Hello,

We supply components to machine builders, who bolt them into their own assembly machines. Our range lacks a small pneumatic two-jaw parallel gripper, and we'd like you to design one. We expect to sell 500 a year and want to buy it at about €170.

It picks up parts of up to 0.75 kg by their outside, often slightly oily. Each jaw travels 4 mm, both moving together so that the part is centred. At 6 bar we need 75 N per jaw, measured 20 mm beyond the jaw tips, anywhere in the travel, because part sizes vary. Opening or closing should take 0.05 s. The air is filtered, dry or oiled, at 4 to 8 bar.

These grippers sit side by side on moving arms. Without fingers and fittings, keep it within 70 mm across the jaws' travel, 75 mm long and 45 mm high at any jaw position, and under 350 g. The machines run indoors, clean and dry. Greasing must not be needed more often than every 1.5 million cycles.

It must fit what our customers already have:
- Mounting face: centring recess 17 H9, 2 mm deep; two M4 threads 33 mm apart; a 3 mm dowel hole 16.5 mm from the centre, square to the line of the screws.
- Air: two M5 ports to ISO 16030, both on one side.
- Fingers: located by a groove 11 mm wide and 1.5 mm deep in each jaw's outer side, held by two M4 screws 24 mm apart, 6 mm behind the tip.
- Switch holder (we sell it separately): two M3 threads on the centre line of one side, 12 and 19 mm from the mounting face. Its magnetic switches need about 3 mT to tell open from shut.

Please send us your proposal.

Regards

## Design

### What the grip has to hold

At a friction of 0.1 for oily parts, two jaws at 75 N hold 2 × 75 × 0.1 = 15 N. The part weighs 0.75 × 9.81 = 7.4 N, so the margin is 2 at 6 bar. At 4 bar it falls to about 1.4. That is too little for a moving arm, so each finger must also have a lip that reaches under the part. It needs free space there at pick-up, and where the fingers come down over the part, its length is lost from the 4 mm travel.

Strength is set by 8 bar, with friction ignored and the load 20 mm beyond the tips. The finger is a long lever, so the guides matter as much as the piston.

### Full grip anywhere in 4 mm

One piston on the centre line must move both jaws equally and with steady force.

| Option | Result at the brief's limits | Verdict |
|---|---|---|
| Piston and two links | A 10 mm link whose sideways spread runs from 5 to 9 mm has a force ratio of 0.58 to 2.1. Its weak end gives 111 × 0.58 = 64 N, before guide friction | Uneven; longer links need more room |
| Two pistons with racks and a pinion | Steady force, but two bores, two sets of seals and cut teeth | Too many pieces for €170 |
| Piston and cam with two slanted slots | Constant ratio, one bore, side forces cancel in the cam | Chosen |

The slots lean 38.7° from the piston's axis: 5 mm of stroke gives 4 mm per jaw. A 45° slot would save 1 mm of stroke but lose the 1.25 force ratio.

Pulling the piston back closes the jaws. The rod takes 64/625 = 10% of the piston area on that side. In return the cam screw's head is 6.5 mm behind the tips when shut, leaving room for the work. With the jaws open it is 1.5 mm behind.

### How big a piston

A 25 mm bore with an 8 mm rod pulls 0.6 × π/4 × (25² − 8²) = 264 N at 6 bar. I allow 16% for seal drag, leaving 222 N. Each jaw receives 222/2 × 5/4 = 139 N before losses in rollers and guides. The rating of 75 N uses 54% of that.

A 20 mm bore would give 83 N on the same sum, leaving only 10% for friction. A 32 mm bore with the same 7.5 mm walls would need a 47 mm body, over the 45 mm limit.

At 8 bar, without friction, each jaw grips with 220 N. Each roller then carries √(176² + 220²) = 282 N.

### Carrying a finger that wants to tilt

Ball rails would run with less friction, but two rail sets take too much of the price. Two round rods in plain brass bushes need only turning, reaming, hardening and grinding.

The rods are 6 mm, 24 mm apart and 60 mm long, pressed through a 12 mm tongue on the head. With both fingers gripping, the worst case is with the jaws open. The moment at the tongue is 220 × 43 − 220 × 9 + 176 × 8 = 8,900 N·mm, or 4,450 per rod. On the 5.94 mm section that is about 216 MPa, low for hardened bearing steel.

Each bush is 18.5 mm long: 13.5 mm in the jaw and a 5 mm collar outside. With the jaw open its outer end is 29 mm from the centre. The rod's plain length ends at 29.5 mm, so the bush stays fully supported.

### A cam between the rods

The cam is 10 mm thick. Its wings reach into 12 mm pockets in the jaws and pass between the guide rods, so the drive adds little length. Hardened 6 mm rollers turn on 4 mm pins.

The outer prong of each slot closes the jaw. It is thinnest round the slot's end, at 2.2 mm. With the jaw open, that section is 10.7 mm from the load: 282 × 10.7 / (10 × 2.2²/6) = 374 MPa, so the cam is hardened alloy steel. The curve of the slot's end raises this figure, and the load returns with every grip; fatigue at the chosen hardness has still to be worked out.

The cam sits on two flats of the piston rod under an M5 screw.

### Air, seals and switches

The bore is blind, so there is no rear cap to seal. Its floor is 2.7 mm thick behind the centring recess. At 8 bar that gives 0.75 × 0.8 × (12.5/2.7)² = 13 MPa.

The M5 ports are 7.5 mm off the axis. There the bore wall is 10 mm from the side, not 7.5 mm, and the thread drill stops short of it. A 2 mm passage completes each port.

The piston and rod O-rings are squeezed about 12%, to keep drag low. One 26 mm brass bush guides the rod and holds its seal. A polyurethane washer ends the opening stroke; the jaws meeting the tongue end the closing stroke.

A ring magnet on the piston has its middle 13.5 to 18.5 mm from the mounting face, between the holder's two threads.

### Making 500 a year

A year's bodies use 500 × 27.5 mm = 14 m of bar, too little to pay for an extrusion or casting tool. Every piece we make comes from bar, and both jaws are the same piece.

| Piece | Material | Process | What it asks of the shape |
|---|---|---|---|
| Cylinder body | Aluminium 6061-T6 | Milled, honed, hard anodised | 40 mm square, bored from one end |
| Head | Aluminium 6061-T6 | Milled and turned, anodised | Spigot and bush seats turned in one chucking |
| Jaw (2) | Aluminium 6061-T6 | Milled, anodised | Bush seats and gripping face in one set-up |
| Guide rod (2), jaw pin (2), roller (2) | Bearing steel 100Cr6 | Turned, hardened, ground | Plain cylinders where they run |
| Cam | Alloy steel 42CrMo4 | Milled, hardened, slots ground | Straight slots |
| Piston rod | Stainless steel 420 | Turned, flats milled, toughened, ground | Seal runs on ground surface |
| Piston | Aluminium 6061-T6 | Turned | All round |
| Guide bush (4), rod bush | Brass C360 | Turned, reamed | Collars set the pressed depth |

Bought parts are screws, a dowel, E-clips, five NBR O-rings, the washer and the magnet. Hoses, the switching valve and the non-return valve belong to the machine; the gripper has no cables.

### Assembly and greasing

1. Fit the collar's O-ring to the rod bush and press the bush into the head. Fit the rod seal, the spigot's O-ring, the dowel and the guide rods.
2. Build the piston on its rod and push the rod through from the rear. Fit the cam and its screw.
3. Slide the body over the piston and drive four M4 screws from the rear.
4. Stick the greased rollers in the slots, slide on the jaws with their bushes, then fit pins and clips.

Bushes and rollers store grease in shallow grooves. Greasing is planned every 2 million cycles: rods and slots through the open jaws, and each pin drawn and greased. The piston seal is reached by removing the body. The rod seal also needs the jaws, cam and rod out, but the pressed bush stays.

### Check against the email

The instructions packed with each gripper require a lip on each finger and a piloted non-return valve with a hand bleed, close to the closing port. Customers make the fingers and fit the valve to their machine, so neither is a piece of the gripper. Release waits until the gripper has been tested with both on a moving arm, and until the buyer agrees to them.

| Target | Verdict |
|---|---|
| 70 × 75 × 45 mm | Met: 60 × 66 × 40 mm, jaws open or shut |
| Under 350 g | About 300 g, estimated; to be weighed |
| 4 mm per jaw, centred | Met; both slots are in one cam |
| 75 N per jaw at 20 mm, 6 bar | To be tested; 139 N before roller and guide friction |
| 0.75 kg | Not met by friction alone on a moving arm: twofold margin at rest if 75 N is confirmed, less when the arm accelerates. To be tested with finger lips, which narrow the range of part sizes |
| 0.05 s per stroke | To be tested with the customer's valve and the non-return valve |
| 4 to 8 bar, dry or oiled air | To be tested: stresses are worked at 8 bar, and every unit gets a leak test. The cylinder is greased for life; seal wear needs a test with each kind of air |
| Greasing interval of 1.5 million cycles | Planned at 2 million; to be tested |
| Mounting, ports, fingers, holder threads | Met, to the sizes given |
| 3 mT at the switches | Estimated 6.4 to 8.5 mT; to be tested |
| 500 a year | Met: bar stock, no special tooling |
| €170 | Not costed; pieces, bought parts and assembly must be priced at 500 a year before release. Served by plain bushes, one bore, identical jaws and bar stock |

Trade-offs and open points:
- Open: if one finger meets the work alone at 8 bar, it tips the cam with an estimated 7.3 N·m. The screwed seat should stay shut to about 8 N·m, but scatter in the screw's preload can use up that margin. The stresses in the guide rods and cam double, to about 430 and 750 MPa. Before release, the preload must be measured or the seat widened, and fatigue worked out for this case too; if the cam falls short, its prongs must be thicker.
- The guides have no wipers, so the gripper suits clean machines only.
- Bush play of 0.04 mm lets each finger rock about 0.1 mm either way at 20 mm reach.
- Longer fingers give less grip, and grip is lost if the air fails. The machine therefore needs a piloted non-return valve with a hand bleed, close to the closing port; its holding time and its effect on stroke time have to be tested.
- Bare jaws stand 10 mm apart when shut; the fingers must close that gap.
- The tongue has only 1 mm of aluminium on each side of the rod bush, and 0.2 mm at its bevelled nose. If a trial pressing cracks or bulges the nose, the bevel must be made smaller, but still clear the curve in the cam's throat.
- The drill point of one M4 mounting hole ends 0.45 mm from a holder thread. Neither hole reaches the cylinder.

design.py (build123d, millimetres) builds the pieces and their assembly, and ends with product, the parts list, where each made piece names the folder of its shop programs. Its other words: bodies: what moves as one, the first standing still; joins: how the copies of a body hold; joints: a tree, each at 0 in the pose drawn; stops: copies that meet at the end of a range; loops: pins that close a linkage; order: each copy with the way it comes from, and how far; show: about six seconds of the product at work; along: threaded on before the wire is fixed; yearly: how many are made in a year; spec: the ratings, loads, sizes and flows of such a product; drives: what moves each axis; tools: tool points with their payload.

FILE: design.py
"""Pneumatic two-jaw parallel gripper, 25 mm bore, double acting.

The piston pushes a cam with two slanted slots. A roller on each jaw's pin runs in one slot,
so both jaws slide apart on two guide rods; the return stroke closes them.
In the blocks, X runs along the guide rods, Y through the thickness and Z toward the jaw tips.
"""
from math import atan2, cos, degrees, pi, radians, sin, tan

from build123d import *


# Fits and edges
RUN = 0.03  # off the jaw pins
PLAY = 0.06  # off the rods and the spigot; pressing the bushes in takes up 0.02 of it
PRESS, GUIDE_PRESS = 0.03, 0.02  # on the brass bushes, and on the guide rods' seats
EDGE = 0.3  # broken edges and small lead-ins
FINE_EDGE = 0.2  # mouths of threads, and edges beside a seal
LEAD = 0.5  # lead-in of rods and bushes
SEAL_LEAD, SEAL_LEAD_ANGLE = 1, 30  # ramp that an O-ring passes
DRILL_POINT = 140
M3, M4, M5 = 3, 4, 5
PITCH = {M3: 0.5, M4: 0.7, M5: 0.8}
CLEARANCE_D = {M3: 3.4, M4: 4.5, M5: 5.5}
TAP_LEAD, RUN_OUT = 2, 1.5  # pitches that a tap goes past the full thread, and its drill past the tap
GREASE_DEPTH = 0.2  # of the grease grooves in bushes and rollers

# Cylinder body; the depth of a tapped hole is that of its full thread
BODY_W, BODY_L = 40, 27.5
BORE_D = 25  # H7, honed to Ra 0.2 and hard anodised
PORT_Y, PORT_Z = -7.5, (6, 21.5)  # M5 air ports to ISO 16030: the rear one opens, the front one closes
PORT_DEPTH, PASSAGE_D, PASSAGE_L = 5, 2, 11.5
SENSOR_Z = (12, 19)
SENSOR_DEPTH = 4  # tapped M3 for the sensor holder, which is sold apart
BOLT_PITCH, BOLT_SINK_D, BOLT_SINK = 30, 7.5, 4.5
RECESS_D, RECESS_L = 17, 2  # 17 H9 centring recess of the mounting face
MOUNT_PITCH, MOUNT_DEPTH = 33, 7  # two M4 in the mounting face
DOWEL_D, DOWEL_L, DOWEL_X, DOWEL_DEPTH = 3, 8, -16.5, 4.5  # ISO 2338: one in the joint, and a hole for the host's in the mounting face
DOWEL_SLIP_D = 3.1  # in the joint the spigot centres and the dowel only clocks

# Head: plate, tongue and spigot
PLATE_L = 7.5
TONGUE_W, TONGUE_L, TONGUE_BEVEL = 12, 13.5, 0.8
SPIGOT_L = 5
DOWEL_SEAT_D = 2.99  # press-fit reamer for the dowel
SPIGOT_GROOVE_D, SPIGOT_GROOVE_W = 22.6, 2

# Guides
GUIDE_D, GUIDE_L, GUIDE_PITCH = 6, 60, 24
GUIDE_AHEAD = 8  # from the plate
COLLAR_D, COLLAR_L = 12, 5
BUSH_D, BUSH_L, BUSH_GREASE_L = 8, 13.5, 4

# Jaws
JAW_W, JAW_T, JAW_L = 15, 36, 30.5
JAW_GAP = 0.5  # to the plate
TIP_GAP = 10
RELIEF_L, RELIEF_BEVEL = 13.5, 0.5
GROOVE_W, OUTER_GROOVE, INNER_GROOVE = 11, 1.5, 0.5  # the outer groove locates the finger
POCKET_Z, POCKET_W, POCKET_L, POCKET_DEPTH, POCKET_R = 17.5, 12, 21, 12.5, 2.7  # for the cam's wing
POCKET_LEAD, POCKET_LEAD_ANGLE = 1.5, 30  # funnel for wing and roller
FINGER_Z, FINGER_PITCH, FINGER_DEPTH = 24.5, 24, 8  # two M4 for each finger
JAW_TRAVEL = 4

# Jaw pins, their DIN 6799 3.2 clips and the rollers
PIN_D, PIN_L, PIN_PITCH, PIN_BEHIND_TIP, PIN_DOME = 4, 40, 20, 14, 0.5
PIN_FLOAT = 0.2  # between the jaw and its two clips
CLIP_D, CLIP_GROOVE_D, CLIP_T, CLIP_GROOVE_W = 7, 3.2, 0.6, 0.65
CLIP_RIM_D, CLIP_MOUTH, CLIP_TOOTH, CLIP_FLARE, CLIP_TIP_R = 5.2, 2.7, 1.4, 35, 0.3
CLIP_TURNS = (-20, 10)
ROLLER_D, ROLLER_L, ROLLER_COLLAR_D, ROLLER_COLLAR_L, ROLLER_GREASE_L = 6, 11, 7.5, 0.7, 2

# Cam
CAM_T, BRIDGE_L = 10, 5
BRIDGE_GAP = 1  # to the tongue, jaws shut
CAM_W, WING_L, LOBE_R = 34.4, 5.5, 5.4
THROAT_W, THROAT_R, NECK_R, PRONG_R = 12.6, 2.3, 2.3, 0.2  # the throat squares the cam on the tongue until the pins are in
SLOT_PLAY, SLOT_OVERRUN = 0.04, 0.2  # the play comes off the roller
SOCKET_W, SOCKET_H, SOCKET_R = 7, 8.1, 2.1  # keys on the rod's flats

# Piston and rod
STROKE, END_GAP = 5, 0.3  # the gap is left behind the piston when the jaws meet the tongue
ROD_D = 8
CAM_SOCKET, PISTON_SOCKET = 3, 3.5  # how deep the rod's ends sit
NOSE_LEAD = 0.8  # length of the ramp that opens the rod seal
FLATS_W, FLATS_L, FLATS_R = 6.9, 3.2, 4  # for the cam's socket and a 7 mm spanner; the radius leads the rod seal over
TAIL_D, TAIL_L = 6.4, 1.5  # step for the O-ring in the piston's socket
NOSE_THREAD, TAIL_THREAD = 11, 7
PISTON_D, LAND_L, BOSS_D, BOSS_L = 24.7, 5, 12, 1.5  # the boss keeps a way open for the air behind the piston
PISTON_GROOVE_D, PISTON_GROOVE_W = 21.5, 2.6
PISTON_SINK_D, PISTON_SINK = 6, 3.2
MAGNET_D, MAGNET_BORE, MAGNET_L, GLUE_GAP = 24, 15, 4, 0.1  # it travels between the sensor holder's holes
BUMPER_D, BUMPER_BORE, BUMPER_L = 14, 7.7, 2

# Rod bush: it guides the rod and carries the rod seal
ROD_BUSH_D = 10
SEAT_D, SEAT_DEPTH, SEAT_PLAY = 14, 7, 0.1  # for its collar, in the head
BUSH_STEP_D, BUSH_STEP_L = 12.4, 1.5  # for the O-ring that seals the collar in its seat
STEP_LEAD, SEAT_LEAD = 0.6, 1.5  # lengths of that ring's lead-ins, onto the step and into the seat
RING_LEAD_ANGLE, RING_LEAD_R = 20, 0.2  # their slope and rounded edges, to ISO 3601-2
SEAL_GROOVE_D, SEAL_GROOVE_W, SEAL_LIP = 11.1, 2.4, 1.5  # the rod seal is hooked out over the lip

# Bought parts: O-rings (bore, cord) and ISO 4762 screws of class 12.9 (thread, length)
PISTON_SEAL, ROD_SEAL, HEAD_SEAL, BUSH_SEAL, TAIL_SEAL = (21, 2), (8, 1.8), (22, 1.5), (12, 1), (6, 1)
CAM_SCREW = (M5, 12)
BODY_SCREW, PISTON_SCREW = (M4, 30), (M3, 10)
SCREW_HEAD = {M3: (5.5, 2.5), M4: (7, 3), M5: (8.5, 4)}  # diameter, key

# Ratings
BAR, BAR_MAX, STROKE_SECONDS, PAYLOAD_KG = 6, 8, 0.05, 0.75
FINGER_REACH = 20  # the user's fingers hold the work; grip and payload are rated this far beyond the jaw tips

# Sizes that follow
SEAL_RAMP = SEAL_LEAD * tan(radians(SEAL_LEAD_ANGLE))
STEP_TOE_D = BUSH_STEP_D - 2 * STEP_LEAD * tan(radians(RING_LEAD_ANGLE))
SEAT_MOUTH_D = SEAT_D + 2 * SEAT_LEAD * tan(radians(RING_LEAD_ANGLE))
HEAD_L = PLATE_L + TONGUE_L
HEAD_GUIDE_Z = PLATE_L + GUIDE_AHEAD
SEAL_GROOVE_Z = SEAL_LIP + SEAL_GROOVE_W / 2
ROD_BUSH_L = SPIGOT_L + HEAD_L - SEAT_DEPTH
RELIEF = (TONGUE_W - TIP_GAP) / 2
JAW_GUIDE_Z = GUIDE_AHEAD - JAW_GAP
JAW_PIN_X, JAW_PIN_Z = (PIN_PITCH - TIP_GAP) / 2, JAW_L - PIN_BEHIND_TIP
CLIP_Z = (JAW_T + PIN_FLOAT) / 2
TREAD_L = ROLLER_L - ROLLER_COLLAR_L
HUB_D = MAGNET_BORE - GLUE_GAP
PISTON_L = MAGNET_L + LAND_L + BOSS_L
PISTON_GROOVE_Z = -MAGNET_L - LAND_L / 2
BORE_L = SPIGOT_L + STROKE + BUMPER_L + PISTON_L + END_GAP
SLOT_ANGLE = degrees(atan2(JAW_TRAVEL, STROKE))  # from the piston's axis

# Stations along the piston's axis, from the mounting face, jaws shut
JAW_AT = BODY_L + PLATE_L + JAW_GAP
GUIDE_AT = BODY_L + HEAD_GUIDE_Z
PIN_AT = JAW_AT + JAW_PIN_Z
CAM_AT = BODY_L + HEAD_L + BRIDGE_GAP
SPIGOT_AT = BODY_L - SPIGOT_L
PISTON_AT = SPIGOT_AT - STROKE - BUMPER_L
LENGTH = JAW_AT + JAW_L
GRIP_AT = LENGTH + FINGER_REACH
ROD_AT = PISTON_AT - PISTON_SOCKET
ROD_L = CAM_AT + CAM_SOCKET - ROD_AT
SLOT_START = (PIN_PITCH / 2, PIN_AT - CAM_AT)

UP = (Align.CENTER, Align.CENTER, Align.MIN)
DOWN = (Align.CENTER, Align.CENTER, Align.MAX)


def point_length(d):
    """Height of a drill's cone."""
    return d / 2 / tan(radians(DRILL_POINT / 2))


def tap_depth(thread, depth):
    """How deep the tap's tip goes to leave that depth of full thread."""
    return depth + TAP_LEAD * PITCH[thread]


def tap_drill(thread, depth):
    """Diameter and full depth of the drill for a blind thread."""
    return thread - PITCH[thread], tap_depth(thread, depth) + RUN_OUT * PITCH[thread]


def bored(d, depth, edge=0):
    """Flat-bottomed or through holes at the current locations, with a chamfered mouth."""
    Cylinder(d / 2, depth, align=DOWN, mode=Mode.SUBTRACT)
    if edge:
        Cone(d / 2, d / 2 + edge, edge, align=DOWN, mode=Mode.SUBTRACT)


def drilled(d, depth):
    """Blind holes that end in the drill's point."""
    bored(d, depth)
    with Locations((0, 0, -depth)):
        Cone(0, d / 2, point_length(d), align=DOWN, mode=Mode.SUBTRACT)


def tapped(thread, depth):
    """Blind tapped holes."""
    bored(thread, tap_depth(thread, depth), FINE_EDGE)
    drilled(*tap_drill(thread, depth))


def dowel_drill(depth):
    """Diameter and full depth of the drill for a reamed dowel hole."""
    return DOWEL_D - 0.2, depth + 1


def dowel_hole(d, depth):
    bored(d, depth, EDGE)
    drilled(*dowel_drill(depth))


def facing(origin, normal):
    """The place of a hole whose mouth looks along normal."""
    return Plane(origin, z_dir=normal).location


def rim(part, d, z):
    """The round edge of that diameter at that height."""
    return part.edges().filter_by(GeomType.CIRCLE).filter_by(lambda e: abs(2 * e.radius - d) < 0.001 and abs(e.arc_center.Z - z) < 0.001)


def make_cylinder_body():
    """Origin: middle of the mounting face."""
    with BuildPart() as body:
        with BuildSketch():
            Rectangle(BODY_W, BODY_W)
        extrude(amount=BODY_L)
        chamfer(body.edges().filter_by(Axis.Z), EDGE)
        chamfer(body.faces().filter_by(Axis.Z).edges(), EDGE)
        with Locations((0, 0, BODY_L)):  # blind bore
            bored(BORE_D, BORE_L)
            Cone(BORE_D / 2, BORE_D / 2 + SEAL_RAMP, SEAL_LEAD, align=DOWN, mode=Mode.SUBTRACT)
            with Locations((DOWEL_X, 0)):
                dowel_hole(DOWEL_SLIP_D, DOWEL_DEPTH)
        with Locations(Rot(X=180)):  # mounting face
            bored(RECESS_D, RECESS_L, EDGE)
            with Locations((DOWEL_X, 0)):
                dowel_hole(DOWEL_D, DOWEL_DEPTH)
            with GridLocations(0, MOUNT_PITCH, 1, 2):
                tapped(M4, MOUNT_DEPTH)
            with GridLocations(BOLT_PITCH, BOLT_PITCH, 2, 2):
                bored(BOLT_SINK_D, BOLT_SINK, EDGE)
                bored(CLEARANCE_D[M4], BODY_L)
        with Locations(*[facing((BODY_W / 2, PORT_Y, z), (1, 0, 0)) for z in PORT_Z]):
            tapped(M5, PORT_DEPTH)
            bored(PASSAGE_D, PASSAGE_L)
        with Locations(*[facing((0, BODY_W / 2, z), (0, 1, 0)) for z in SENSOR_Z]):
            tapped(M3, SENSOR_DEPTH)
    return body.part


def make_head():
    """Origin: middle of the face that lies on the cylinder body."""
    with BuildPart() as head:
        with BuildSketch():
            Rectangle(BODY_W, BODY_W)
        extrude(amount=PLATE_L)
        chamfer(head.edges().filter_by(Axis.Z), EDGE)
        chamfer(head.faces().sort_by(Axis.Z)[-1].edges(), EDGE)
        with BuildSketch(Plane.XY.offset(PLATE_L)) as tongue:
            Rectangle(TONGUE_W, JAW_T)
            chamfer(tongue.vertices(), EDGE)
        extrude(amount=TONGUE_L)
        chamfer(head.faces().sort_by(Axis.Z)[-1].edges(), EDGE)
        with BuildSketch(Plane.XZ), Locations((0, HEAD_L)), GridLocations(TONGUE_W, 0, 2, 1):  # bevels on the tongue's nose
            RegularPolygon(TONGUE_BEVEL, 4)
        extrude(amount=JAW_T / 2, both=True, mode=Mode.SUBTRACT)
        with BuildSketch():  # spigot with its O-ring groove
            Circle((BORE_D - PLAY) / 2)
        extrude(amount=-SPIGOT_L)
        chamfer(rim(head, BORE_D - PLAY, -SPIGOT_L), LEAD)
        with BuildSketch(Plane.XY.offset(-SPIGOT_L / 2)):
            Circle(BORE_D / 2)
            Circle(SPIGOT_GROOVE_D / 2, mode=Mode.SUBTRACT)
        extrude(amount=SPIGOT_GROOVE_W / 2, both=True, mode=Mode.SUBTRACT)
        with Locations(facing((0, 0, -SPIGOT_L), (0, 0, -1))):  # seat of the rod bush
            bored(SEAT_D, SEAT_DEPTH)
            Cone(SEAT_D / 2, SEAT_MOUTH_D / 2, SEAT_LEAD, align=DOWN, mode=Mode.SUBTRACT)
            with Locations((0, 0, -SEAT_DEPTH)):
                bored(ROD_BUSH_D, ROD_BUSH_L, FINE_EDGE)
        fillet(rim(head, SEAT_MOUTH_D, -SPIGOT_L) + rim(head, SEAT_D, SEAT_LEAD - SPIGOT_L), RING_LEAD_R)
        with Locations(*[facing((TONGUE_W / 2, side * GUIDE_PITCH / 2, HEAD_GUIDE_Z), (1, 0, 0)) for side in (1, -1)]):
            bored(GUIDE_D, TONGUE_W, EDGE)
        with Locations((0, 0, PLATE_L)), GridLocations(BOLT_PITCH, BOLT_PITCH, 2, 2):  # M4 through
            bored(M4, PLATE_L, FINE_EDGE)
        with Locations((DOWEL_X, 0, PLATE_L)):
            bored(DOWEL_SEAT_D, PLATE_L, EDGE)
    return head.part


def make_jaw():
    """Origin: in the plane of the gripping face, at the middle of the rear end; +X is outward."""
    with BuildPart() as jaw:
        with BuildSketch(Plane.YZ) as outline:
            Rectangle(JAW_T, JAW_L, align=(Align.CENTER, Align.MIN))
            chamfer(outline.vertices(), EDGE)
        extrude(amount=JAW_W)
        chamfer(jaw.faces().filter_by(Axis.X).edges(), EDGE)
        with BuildSketch(Plane.YZ):  # relief beside the tongue
            Rectangle(JAW_T, RELIEF_L, align=(Align.CENTER, Align.MIN))
        extrude(amount=RELIEF, mode=Mode.SUBTRACT)
        with BuildSketch(Plane.XZ), Locations((0, RELIEF_L)):  # bevel on its shoulder
            RegularPolygon(RELIEF_BEVEL, 4)
        extrude(amount=JAW_T / 2, both=True, mode=Mode.SUBTRACT)
        for face, depth in ((0, INNER_GROOVE), (JAW_W, -OUTER_GROOVE)):
            with BuildSketch(Plane.YZ.offset(face)):
                Rectangle(GROOVE_W, JAW_L, align=(Align.CENTER, Align.MIN))
            extrude(amount=depth, mode=Mode.SUBTRACT)
        with BuildSketch(Plane.YZ), Locations((0, POCKET_Z)):
            RectangleRounded(POCKET_W, POCKET_L, POCKET_R)
        extrude(amount=POCKET_DEPTH, mode=Mode.SUBTRACT)
        flare = POCKET_LEAD * tan(radians(POCKET_LEAD_ANGLE))
        with BuildSketch(Plane.YZ), Locations((0, POCKET_Z)):
            RectangleRounded(POCKET_W + 2 * flare, POCKET_L + 2 * flare, POCKET_R + flare)
        extrude(amount=2 * POCKET_LEAD, taper=POCKET_LEAD_ANGLE, mode=Mode.SUBTRACT)
        with Locations(Plane.YZ.offset(JAW_W)):
            with Locations((0, JAW_GUIDE_Z)), GridLocations(GUIDE_PITCH, 0, 2, 1):
                bored(BUSH_D, JAW_W, LEAD)
            with Locations((0, FINGER_Z)), GridLocations(FINGER_PITCH, 0, 2, 1):
                tapped(M4, FINGER_DEPTH)
        with Locations(facing((JAW_PIN_X, JAW_T / 2, JAW_PIN_Z), (0, 1, 0))):
            bored(PIN_D, JAW_T, EDGE)
    return jaw.part


def cam_outline(stock=0):
    """Bridge and slotted wings, with grinding stock in the slots if asked. Origin: middle of the bridge's rear edge."""
    with BuildSketch() as outline:
        Rectangle(PIN_PITCH / 2, BRIDGE_L, align=Align.MIN)
        Rectangle(PIN_PITCH / 2 + JAW_TRAVEL, WING_L, align=(Align.MIN, Align.MAX))
        with Locations(Pos(*SLOT_START) * Rot(Z=SLOT_ANGLE - 90) * Pos(CAM_W / 2, 0)):
            SlotCenterToCenter(CAM_W, 2 * LOBE_R)
            SlotCenterToCenter(CAM_W + 2 * SLOT_OVERRUN, ROLLER_D - 2 * stock, mode=Mode.SUBTRACT)
        Rectangle(THROAT_W / 2, WING_L, align=(Align.MIN, Align.MAX), mode=Mode.SUBTRACT)
        with Locations((0, -WING_L)):
            Rectangle(CAM_W / 2, CAM_W, align=Align.MIN, mode=Mode.INTERSECT)
        fillet(outline.vertices().sort_by_distance((THROAT_W / 2, 0, 0))[0], THROAT_R)
        fillet(outline.vertices().sort_by_distance((TIP_GAP / 2, BRIDGE_L, 0))[0], NECK_R)
        fillet(outline.vertices().group_by(Axis.X)[-1] + outline.vertices().group_by(Axis.Y)[0], PRONG_R + stock)
        mirror(about=Plane.YZ)
    return outline.sketch


def make_cam():
    """Lies flat, with the piston's axis along +Y."""
    with BuildPart() as cam:
        extrude(cam_outline(), amount=CAM_T / 2, both=True)
        with BuildSketch(Plane.XZ):  # socket for the rod's nose
            RectangleRounded(SOCKET_W, SOCKET_H, SOCKET_R)
        extrude(amount=-CAM_SOCKET, mode=Mode.SUBTRACT)
        chamfer(cam.edges(Select.LAST).group_by(Axis.Y)[0], EDGE)
        with Locations(facing((0, 0, 0), (0, -1, 0))):
            bored(CLEARANCE_D[M5], BRIDGE_L)
    return cam.part


def make_guide_rod():
    with BuildPart() as rod:
        Cylinder((GUIDE_D - PLAY) / 2, GUIDE_L)
        chamfer(rod.edges().filter_by(GeomType.CIRCLE), LEAD)
        Cylinder((GUIDE_D + GUIDE_PRESS) / 2, TONGUE_W)  # press seat in the tongue
    return rod.part


def grease_groove(bore, length, z):
    """A store of grease in the middle of a bearing's bore."""
    with Locations((0, 0, z)):
        Cylinder(bore / 2 + GREASE_DEPTH, length, mode=Mode.SUBTRACT)


def collared_bush(bore, d, length, collar_d, collar_length):
    """The collar bears on z = 0; the pressed shank points to +Z."""
    with BuildPart() as bush:
        Cylinder((d + PRESS) / 2, length, align=UP)
        Cylinder(collar_d / 2, collar_length, align=DOWN)
        Hole(bore / 2)
        ends = bush.faces().filter_by(Axis.Z).sort_by(Axis.Z)
        chamfer(ends[0].edges() + ends[-1].edges(), EDGE)
        grease_groove(bore, BUSH_GREASE_L, (length - collar_length) / 2)
    return bush.part


def make_guide_bush():
    return collared_bush(GUIDE_D, BUSH_D, BUSH_L, COLLAR_D, COLLAR_L)


def make_rod_bush():
    """It stays in the head when the rod seal is changed."""
    with BuildPart() as bush:
        add(collared_bush(ROD_D, ROD_BUSH_D, ROD_BUSH_L, SEAT_D - SEAT_PLAY, SEAT_DEPTH))
        with BuildSketch(Plane.XZ):  # the O-ring's step, with its lead-in
            Polygon((STEP_TOE_D / 2, 0), (BUSH_STEP_D / 2, -STEP_LEAD), (BUSH_STEP_D / 2, -BUSH_STEP_L),
                    (SEAT_D / 2, -BUSH_STEP_L), (SEAT_D / 2, 0), align=None)
        revolve(axis=Axis.Z, mode=Mode.SUBTRACT)
        fillet(rim(bush, STEP_TOE_D, 0) + rim(bush, BUSH_STEP_D, -STEP_LEAD), RING_LEAD_R)
        with Locations((0, 0, SEAL_GROOVE_Z - SEAT_DEPTH)):
            Cylinder(SEAL_GROOVE_D / 2, SEAL_GROOVE_W, mode=Mode.SUBTRACT)
    return bush.part


def make_jaw_pin():
    """One end is flat and chamfered, the other domed."""
    r, end = (PIN_D - RUN) / 2, PIN_L / 2
    with BuildPart() as pin:
        with BuildSketch(Plane.XZ):
            with BuildLine():
                Polyline((0, end), (0, -end), (r, -end), (r, end - PIN_DOME))
                TangentArc((0, end), (r, end - PIN_DOME), tangent=(1, 0))
            make_face()
        revolve(axis=Axis.Z)
        chamfer(rim(pin, 2 * r, -end), EDGE)
        with BuildSketch(*[Plane.XY.offset(side * (CLIP_Z + CLIP_GROOVE_W / 2)) for side in (1, -1)]):
            Circle(PIN_D / 2)
            Circle(CLIP_GROOVE_D / 2, mode=Mode.SUBTRACT)
        extrude(amount=CLIP_GROOVE_W / 2, both=True, mode=Mode.SUBTRACT)
    return pin.part


def make_roller():
    """The collar lies on the cam at z = 0, under the wall of the jaw's pocket."""
    with BuildPart() as roller:
        Cylinder((ROLLER_D - SLOT_PLAY) / 2, TREAD_L, align=DOWN)
        Cylinder(ROLLER_COLLAR_D / 2, ROLLER_COLLAR_L, align=UP)
        Hole(PIN_D / 2)
        chamfer(rim(roller, PIN_D, -TREAD_L) + rim(roller, PIN_D, ROLLER_COLLAR_L), LEAD)
        chamfer(rim(roller, ROLLER_D - SLOT_PLAY, -TREAD_L) + rim(roller, ROLLER_COLLAR_D, ROLLER_COLLAR_L), FINE_EDGE)
        grease_groove(PIN_D, ROLLER_GREASE_L, -CAM_T / 2)
    return roller.part


def make_piston_rod():
    """Origin: the end in the piston."""
    r = (ROD_D - PLAY) / 2
    with BuildPart() as rod:
        with BuildSketch(Plane.XZ):
            Polygon((0, 0), (TAIL_D / 2, 0), (TAIL_D / 2, TAIL_L), (r, TAIL_L), (r, ROD_L - NOSE_LEAD), (r - EDGE, ROD_L), (0, ROD_L), align=None)
        revolve(axis=Axis.Z)
        chamfer(rim(rod, TAIL_D, 0) + rim(rod, 2 * r, TAIL_L), FINE_EDGE)
        with BuildSketch(Plane.XZ), Locations((0, ROD_L)), GridLocations(FLATS_W + 2 * FLATS_R, 0, 2, 1):  # flats
            SlotCenterToCenter(2 * FLATS_L, 2 * FLATS_R, rotation=90)
        extrude(amount=r, both=True, mode=Mode.SUBTRACT)
        with Locations((0, 0, ROD_L)):
            tapped(M5, NOSE_THREAD)
        with Locations(Rot(X=180)):
            tapped(M3, TAIL_THREAD)
    return rod.part


def make_piston():
    """Origin: middle of the face toward the rod."""
    with BuildPart() as piston:
        Cylinder(HUB_D / 2, MAGNET_L, align=DOWN)
        with Locations((0, 0, -MAGNET_L)):
            Cylinder(PISTON_D / 2, LAND_L, align=DOWN)
        Cylinder(BOSS_D / 2, PISTON_L, align=DOWN)
        chamfer(rim(piston, HUB_D, 0) + rim(piston, PISTON_D, -MAGNET_L) + rim(piston, PISTON_D, BOSS_L - PISTON_L) + rim(piston, BOSS_D, -PISTON_L), EDGE)
        with BuildSketch(Plane.XY.offset(PISTON_GROOVE_Z)):
            Circle(BORE_D / 2)
            Circle(PISTON_GROOVE_D / 2, mode=Mode.SUBTRACT)
        extrude(amount=PISTON_GROOVE_W / 2, both=True, mode=Mode.SUBTRACT)
        bored(ROD_D, PISTON_SOCKET, LEAD)
        bored(CLEARANCE_D[M3], PISTON_L)
        with Locations(facing((0, 0, -PISTON_L), (0, 0, -1))):
            bored(PISTON_SINK_D, PISTON_SINK)
    return piston.part


def make_ring(d, bore, length):
    """Ring magnet and bumper washer."""
    with BuildPart() as ring:
        Cylinder(d / 2, length, align=UP)
        Hole(bore / 2)
    return ring.part


def make_o_ring(bore, cord):  # drawn as sold, neither stretched nor squeezed
    with BuildPart() as ring:
        Torus((bore + cord) / 2, cord / 2)
    return ring.part


def make_screw(thread, length):
    """ISO 4762."""
    head_d, key = SCREW_HEAD[thread]
    with BuildPart() as screw:
        Cylinder(head_d / 2, thread, align=UP)
        Cylinder(thread / 2, length, align=DOWN)
        chamfer(rim(screw, head_d, thread) + rim(screw, thread, -length), EDGE)
        with BuildSketch(Plane.XY.offset(thread)):
            RegularPolygon(key / 2, 6, major_radius=False)
        extrude(amount=-0.55 * thread, mode=Mode.SUBTRACT)
    return screw.part


def make_dowel():
    """ISO 2338."""
    with BuildPart() as dowel:
        Cylinder(DOWEL_D / 2, DOWEL_L, align=UP)
        chamfer(dowel.edges().filter_by(GeomType.CIRCLE), EDGE)
    return dowel.part


def make_e_clip():
    """DIN 6799, open toward -X."""
    with BuildPart() as clip:
        with BuildSketch() as outline:
            Circle(CLIP_D / 2)
            Circle(CLIP_RIM_D / 2, mode=Mode.SUBTRACT)
            Rectangle(CLIP_D, CLIP_TOOTH)  # middle tooth
            with Locations((CLIP_TOOTH / 4, 0)):  # side teeth
                Rectangle(CLIP_D, CLIP_D, align=(Align.MAX, Align.CENTER))
            Circle(CLIP_D / 2, mode=Mode.INTERSECT)
            Circle(CLIP_GROOVE_D / 2, mode=Mode.SUBTRACT)
            Rectangle(CLIP_D, CLIP_MOUTH, align=(Align.MAX, Align.CENTER), mode=Mode.SUBTRACT)
            flare = CLIP_D * tan(radians(CLIP_FLARE))
            Polygon((0, 0), (-CLIP_D, flare), (-CLIP_D, -flare), align=None, mode=Mode.SUBTRACT)
            fillet(outline.vertices().group_by(Axis.X)[0], CLIP_TIP_R)
        extrude(amount=CLIP_T)
    return clip.part


def station(z):
    """A place on the piston's axis. The gripper lies on its side, with the jaw tips at y = 0."""
    return Pos(0, LENGTH - z, BODY_W / 2) * Rot(X=90)


def point(x, z, y=0):
    return [x, LENGTH - z, BODY_W / 2 + y]


if __name__ == "__main__":
    jaw, guide_rod, guide_bush = make_jaw(), make_guide_rod(), make_guide_bush()
    jaw_pin, roller, e_clip, body_screw = make_jaw_pin(), make_roller(), make_e_clip(), make_screw(*BODY_SCREW)
    sides = (Rot(Z=0), Rot(Z=180))  # the left jaw is the right one, turned about the piston's axis
    guides = (GUIDE_PITCH / 2, -GUIDE_PITCH / 2)
    pins = [station(PIN_AT) * side * Pos(X=PIN_PITCH / 2) * Rot(X=-90) * Rot(Z=up * turn) for side, up, turn in zip(sides, (1, -1), CLIP_TURNS)]
    assembly = Compound(children=[
        station(0) * make_cylinder_body(),  # Cylinder body-1
        station(BODY_L) * make_head(),  # Head-1
        *[station(BOLT_SINK) * place * Rot(X=180) * body_screw for place in GridLocations(BOLT_PITCH, BOLT_PITCH, 2, 2)],  # Body screw
        station(BODY_L - DOWEL_L / 2) * Pos(X=DOWEL_X) * make_dowel(),  # Dowel-1
        station(BODY_L - SPIGOT_L / 2) * make_o_ring(*HEAD_SEAL),  # Head seal-1
        station(SPIGOT_AT + SEAT_DEPTH) * make_rod_bush(),  # Rod bush-1
        station(SPIGOT_AT + SEAL_GROOVE_Z) * make_o_ring(*ROD_SEAL),  # Rod seal-1
        station(SPIGOT_AT + SEAT_DEPTH - BUSH_STEP_L / 2) * make_o_ring(*BUSH_SEAL),  # Bush seal-1
        *[station(GUIDE_AT) * Pos(Y=y) * Rot(Y=90) * guide_rod for y in guides],  # Guide rod
        station(PISTON_AT) * make_piston(),  # Piston-1
        station(PISTON_AT + PISTON_GROOVE_Z) * make_o_ring(*PISTON_SEAL),  # Piston seal-1
        station(PISTON_AT - MAGNET_L) * make_ring(MAGNET_D, MAGNET_BORE, MAGNET_L),  # Magnet-1
        station(ROD_AT + TAIL_L / 2) * make_o_ring(*TAIL_SEAL),  # Tail seal-1
        station(PISTON_AT - PISTON_L + PISTON_SINK) * Rot(X=180) * make_screw(*PISTON_SCREW),  # Piston screw-1
        station(ROD_AT) * make_piston_rod(),  # Piston rod-1
        station(PISTON_AT) * make_ring(BUMPER_D, BUMPER_BORE, BUMPER_L),  # Bumper-1
        station(CAM_AT) * Rot(X=90) * make_cam(),  # Cam-1
        station(CAM_AT + BRIDGE_L) * make_screw(*CAM_SCREW),  # Cam screw-1
        *[station(JAW_AT) * side * Pos(X=TIP_GAP / 2) * jaw for side in sides],  # Jaw
        *[station(GUIDE_AT) * side * Pos(TIP_GAP / 2 + JAW_W, y) * Rot(Y=-90) * guide_bush for side in sides for y in guides],  # Guide bush
        *[place * jaw_pin for place in pins],  # Jaw pin
        *[place * Pos(Z=z) * e_clip for place in pins for z in (CLIP_Z, -CLIP_Z - CLIP_T)],  # E-clip
        *[Pos(*point(side * PIN_PITCH / 2, PIN_AT, CAM_T / 2)) * roller for side in (1, -1)],  # Roller
    ])

# Forces in newtons: the annulus closes the jaws, the whole piston opens them
PULL_PER_BAR = 0.1 * pi / 4 * (BORE_D**2 - ROD_D**2)
SEAL_DRAG = 0.16  # share of the pull that the two moving seals take
PULL, PEAK_PULL = (round(bar * PULL_PER_BAR * (1 - SEAL_DRAG)) for bar in (BAR, BAR_MAX))
PEAK_GRIP = round(BAR_MAX * PULL_PER_BAR / 2 * STROKE / JAW_TRAVEL)  # each jaw, without friction
RATED_GRIP = 75  # each jaw at FINGER_REACH and 6 bar, after the losses in the greased seals, rollers and guides
# Grip and payload fall in step with the pressure. Fingers reach 50 mm at most, where a jaw gives 55 N.
RIGHT, LEFT, REAR, FRONT, ABOVE, BELOW = [1, 0, 0], [-1, 0, 0], [0, 1, 0], [0, -1, 0], [0, 0, 1], [0, 0, -1]
RIGHT_ASKEW, LEFT_ASKEW = ([side * cos(radians(turn)), side * sin(radians(turn)), 0] for side, turn in zip((1, -1), CLIP_TURNS))

product = {
    "name": "Pneumatic two-jaw parallel gripper",
    "yearly": 500,
    "pieces": {
        "Cylinder body": {"folder": "cylinder_body", "material": "aluminium 6061-T6", "finish": "#9c3618 anodised aluminium"},
        "Head": {"folder": "head", "material": "aluminium 6061-T6", "finish": "#a84018 anodised aluminium"},
        "Jaw": {"folder": "jaw", "material": "aluminium 6061-T6", "finish": "#a22f1a anodised aluminium"},
        "Guide rod": {"folder": "guide_rod", "material": "bearing steel 100Cr6", "finish": "steel"},
        "Guide bush": {"folder": "guide_bush", "material": "brass C360", "finish": "brass"},
        "Jaw pin": {"folder": "jaw_pin", "material": "bearing steel 100Cr6", "finish": "blackened steel"},
        "Roller": {"folder": "roller", "material": "bearing steel 100Cr6", "finish": "steel"},
        "Cam": {"folder": "cam", "material": "alloy steel 42CrMo4", "finish": "blackened steel"},
        "Piston rod": {"folder": "piston_rod", "material": "stainless steel 420", "finish": "stainless steel"},
        "Piston": {"folder": "piston", "material": "aluminium 6061-T6", "finish": "aluminium"},
        "Rod bush": {"folder": "rod_bush", "material": "brass C360", "finish": "brass"},
        "Body screw": {"bought": "ISO4762 M%gx%g" % BODY_SCREW, "finish": "blackened steel"},
        "Cam screw": {"bought": "ISO4762 M%gx%g" % CAM_SCREW, "finish": "blackened steel"},
        "Piston screw": {"bought": "ISO4762 M%gx%g" % PISTON_SCREW},
        "Dowel": {"bought": f"ISO2338 {DOWEL_D}x{DOWEL_L}"},
        "E-clip": {"bought": f"DIN6799 {CLIP_GROOVE_D}", "finish": "steel"},
        "Piston seal": {"bought": "ORING %gx%g" % PISTON_SEAL, "material": "rubber NBR"},
        "Rod seal": {"bought": "ORING %gx%g" % ROD_SEAL, "material": "rubber NBR"},
        "Head seal": {"bought": "ORING %gx%g" % HEAD_SEAL, "material": "rubber NBR"},
        "Bush seal": {"bought": "ORING %gx%g" % BUSH_SEAL, "material": "rubber NBR"},
        "Tail seal": {"bought": "ORING %gx%g" % TAIL_SEAL, "material": "rubber NBR"},
        "Bumper": {"bought": f"polyurethane bumper washer {BUMPER_BORE} x {BUMPER_D} x {BUMPER_L}, 90 Shore A", "material": "TPU", "finish": "#d8b44a plastic", "grams": 0.3},
        "Magnet": {"bought": f"bonded NdFeB ring magnet {MAGNET_D} x {MAGNET_BORE} x {MAGNET_L}, axially magnetised, Br 0.65 T", "finish": "dark grey paint", "grams": 6.5},
    },
    "bodies": {
        "frame": ["Cylinder body-1", "Head-1"],
        "piston": ["Piston-1", "Piston seal-1", "Magnet-1", "Tail seal-1", "Piston screw-1", "Piston rod-1", "Bumper-1", "Cam-1", "Cam screw-1"],
        # The pins and their clips are free to turn in the jaws
        "right jaw": ["Jaw-1", "Guide bush-1", "Guide bush-2", "Jaw pin-1", "E-clip-1", "E-clip-2"],
        "left jaw": ["Jaw-2", "Guide bush-3", "Guide bush-4", "Jaw pin-2", "E-clip-3", "E-clip-4"],
        "right roller": ["Roller-1"],
        "left roller": ["Roller-2"],
    },
    "joins": [
        *[[copy, "Head-1", "press"] for copy in ("Guide rod-1", "Guide rod-2", "Rod bush-1", "Dowel-1")],
        *[[f"Guide bush-{bush}", f"Jaw-{jaw}", "press"] for bush, jaw in ((1, 1), (2, 1), (3, 2), (4, 2))],
        ["Magnet-1", "Piston-1", "glue"],
        ["Bumper-1", "Piston rod-1", "press"],
        # All six screws are also set in medium threadlocker (M3 1.3 N m, M4 2 N m, M5 6 N m)
    ],
    "joints": [
        {"name": "piston", "type": "slide", "on": "frame", "moves": "piston", "at": point(0, BODY_L + PLATE_L), "axis": FRONT, "range": [0, STROKE]},
        {"name": "right jaw", "type": "slide", "on": "frame", "moves": "right jaw", "at": point(BODY_W / 2, GUIDE_AT), "axis": RIGHT, "range": [0, JAW_TRAVEL]},
        {"name": "left jaw", "type": "slide", "on": "frame", "moves": "left jaw", "at": point(-BODY_W / 2, GUIDE_AT), "axis": LEFT, "range": [0, JAW_TRAVEL]},
        # Each roller is turned by whichever flank bears on it
        {"name": "right roller", "type": "hinge", "on": "right jaw", "moves": "right roller", "at": point(PIN_PITCH / 2, PIN_AT), "axis": ABOVE},
        {"name": "left roller", "type": "hinge", "on": "left jaw", "moves": "left roller", "at": point(-PIN_PITCH / 2, PIN_AT), "axis": ABOVE},
    ],
    "loops": [
        {"between": ["piston", "right roller"], "type": "slot", "at": point(PIN_PITCH / 2, PIN_AT), "axis": ABOVE, "along": [JAW_TRAVEL, STROKE, 0]},
        {"between": ["piston", "left roller"], "type": "slot", "at": point(-PIN_PITCH / 2, PIN_AT), "axis": ABOVE, "along": [-JAW_TRAVEL, STROKE, 0]},
    ],
    "stops": [
        {"joint": "piston", "at": STROKE, "between": ["Bumper-1", "Rod bush-1"]},
        {"joint": "piston", "at": 0, "between": ["Jaw-1", "Head-1"]},
        {"joint": "piston", "at": 0, "between": ["Jaw-2", "Head-1"]},
    ],
    # Supply: air at 4 to 8 bar from the host's 5/2 valve, at the two M5 ports. The gripper has no electric parts.
    "drives": [{"joint": "piston", "by": ["Cylinder body-1", "Piston-1"], "rated": PULL, "peak": PEAK_PULL, "speed": STROKE / STROKE_SECONDS}],
    "tools": [{"on": "Jaw-1", "at": point(TIP_GAP / 2, GRIP_AT), "payload_kg": PAYLOAD_KG}],  # both jaws share the load
    # Grease: NLGI 2 lithium grease with PTFE, fit for NBR. The cylinder is greased for life and takes dry or oiled air.
    # Every 2 million cycles the guide rods and the slots are greased again through the open jaws, and each pin is drawn and greased.
    "order": [
        {"put": ["Head-1"]},
        {"group": "rod bush", "steps": [{"put": ["Rod bush-1"]}, {"put": ["Bush seal-1"], "from": FRONT, "travel": 25}]},
        {"put": ["@rod bush"], "from": REAR, "travel": 30},
        {"put": ["Rod seal-1"], "from": REAR, "travel": 15},  # greased and folded into its groove; the bush's grease groove is filled
        {"put": ["Head seal-1"], "from": REAR, "travel": 15},  # stretched over the spigot
        {"put": ["Dowel-1"], "from": FRONT, "travel": 30},
        {"put": ["Guide rod-1", "Guide rod-2"], "from": RIGHT, "travel": 55},  # rods and dowel are pressed to a stop on the press
        {"group": "rod", "steps": [{"put": ["Piston rod-1"]}, {"put": ["Tail seal-1"], "from": REAR, "travel": 10}]},
        {"group": "piston", "steps": [
            {"put": ["Piston-1"]},
            {"put": ["Magnet-1"], "from": FRONT, "travel": 10},
            {"put": ["Piston seal-1"], "from": REAR, "travel": 10},  # greased and stretched over the land
            {"put": ["@rod"], "from": FRONT, "travel": 10},
            {"put": ["Piston screw-1"], "from": REAR, "travel": 20},  # the rod is held by its flats
            {"put": ["Bumper-1"], "from": FRONT, "travel": 40}]},
        {"put": ["@piston"], "from": REAR, "travel": 35},
        {"put": ["Cam-1"], "from": FRONT, "travel": 15},
        {"put": ["Cam screw-1"], "from": FRONT, "travel": 20},  # the cam is held by its faces, and its socket holds the rod
        {"put": ["Cylinder body-1"], "from": REAR, "travel": 30},  # with the bore greased
        {"put": [f"Body screw-{n}" for n in (1, 2, 3, 4)], "from": REAR, "travel": 40},
        # With the piston pushed home, each roller is packed with grease and stuck in the round end of its greased slot, in line with its pin
        {"put": ["Roller-1", "Roller-2"], "from": ABOVE, "travel": 30},
        {"group": "right jaw", "steps": [{"put": ["Jaw-1"]}, {"put": ["Guide bush-1", "Guide bush-2"], "from": RIGHT, "travel": 20}]},
        {"put": ["@right jaw"], "from": RIGHT, "travel": 30},  # with the bushes' grease grooves filled
        {"group": "left jaw", "steps": [{"put": ["Jaw-2"]}, {"put": ["Guide bush-3", "Guide bush-4"], "from": LEFT, "travel": 20}]},
        {"put": ["@left jaw"], "from": LEFT, "travel": 30},  # likewise
        {"group": "right pin", "steps": [{"put": ["Jaw pin-1"]}, {"put": ["E-clip-1"], "from": RIGHT_ASKEW, "travel": 10}]},
        {"put": ["@right pin"], "from": ABOVE, "travel": 45},
        {"put": ["E-clip-2"], "from": RIGHT_ASKEW, "travel": 25},
        {"group": "left pin", "steps": [{"put": ["Jaw pin-2"]}, {"put": ["E-clip-4"], "from": LEFT_ASKEW, "travel": 10}]},
        {"put": ["@left pin"], "from": ABOVE, "travel": 45},
        {"put": ["E-clip-3"], "from": LEFT_ASKEW, "travel": 25},
    ],
    "show": [
        {"move": {"piston": STROKE}, "seconds": 1.5},
        {"move": {"piston": 0}, "seconds": 1.5},
        *[{"move": {"piston": to}, "seconds": 0.75} for to in (STROKE, 0, STROKE, 0)],
    ],
    "spec": {
        "size": [GUIDE_L, LENGTH, BODY_W],
        "grams": 300,
        "mates": [["Cylinder body-1", "M5"], ["Cylinder body-1", "M4"], ["Cylinder body-1", "M3"], ["Jaw-1", "M4"], ["Jaw-2", "M4"]],
        "work": [{"drive": "piston", "by": "fluid", "out": out, "travel": JAW_TRAVEL, "newtons": RATED_GRIP, "rated": PULL / 2} for out in ("right jaw", "left jaw")],
        "loads": [
            {"in": "Cylinder body-1", "bar": BAR_MAX},
            {"on": "Jaw-1", "newtons": PEAK_GRIP, "way": RIGHT, "at": point(TIP_GAP / 2, GRIP_AT)},
            {"on": "Jaw-2", "newtons": PEAK_GRIP, "way": LEFT, "at": point(-TIP_GAP / 2, GRIP_AT)},
        ],
        "flows": [{"of": "air", "bar": BAR, "in": point(BODY_W / 2 - 1, z, PORT_Y), "out": point(BODY_W / 2 - PASSAGE_L, z, PORT_Y), "bore": 1.5} for z in PORT_Z],
    },
}
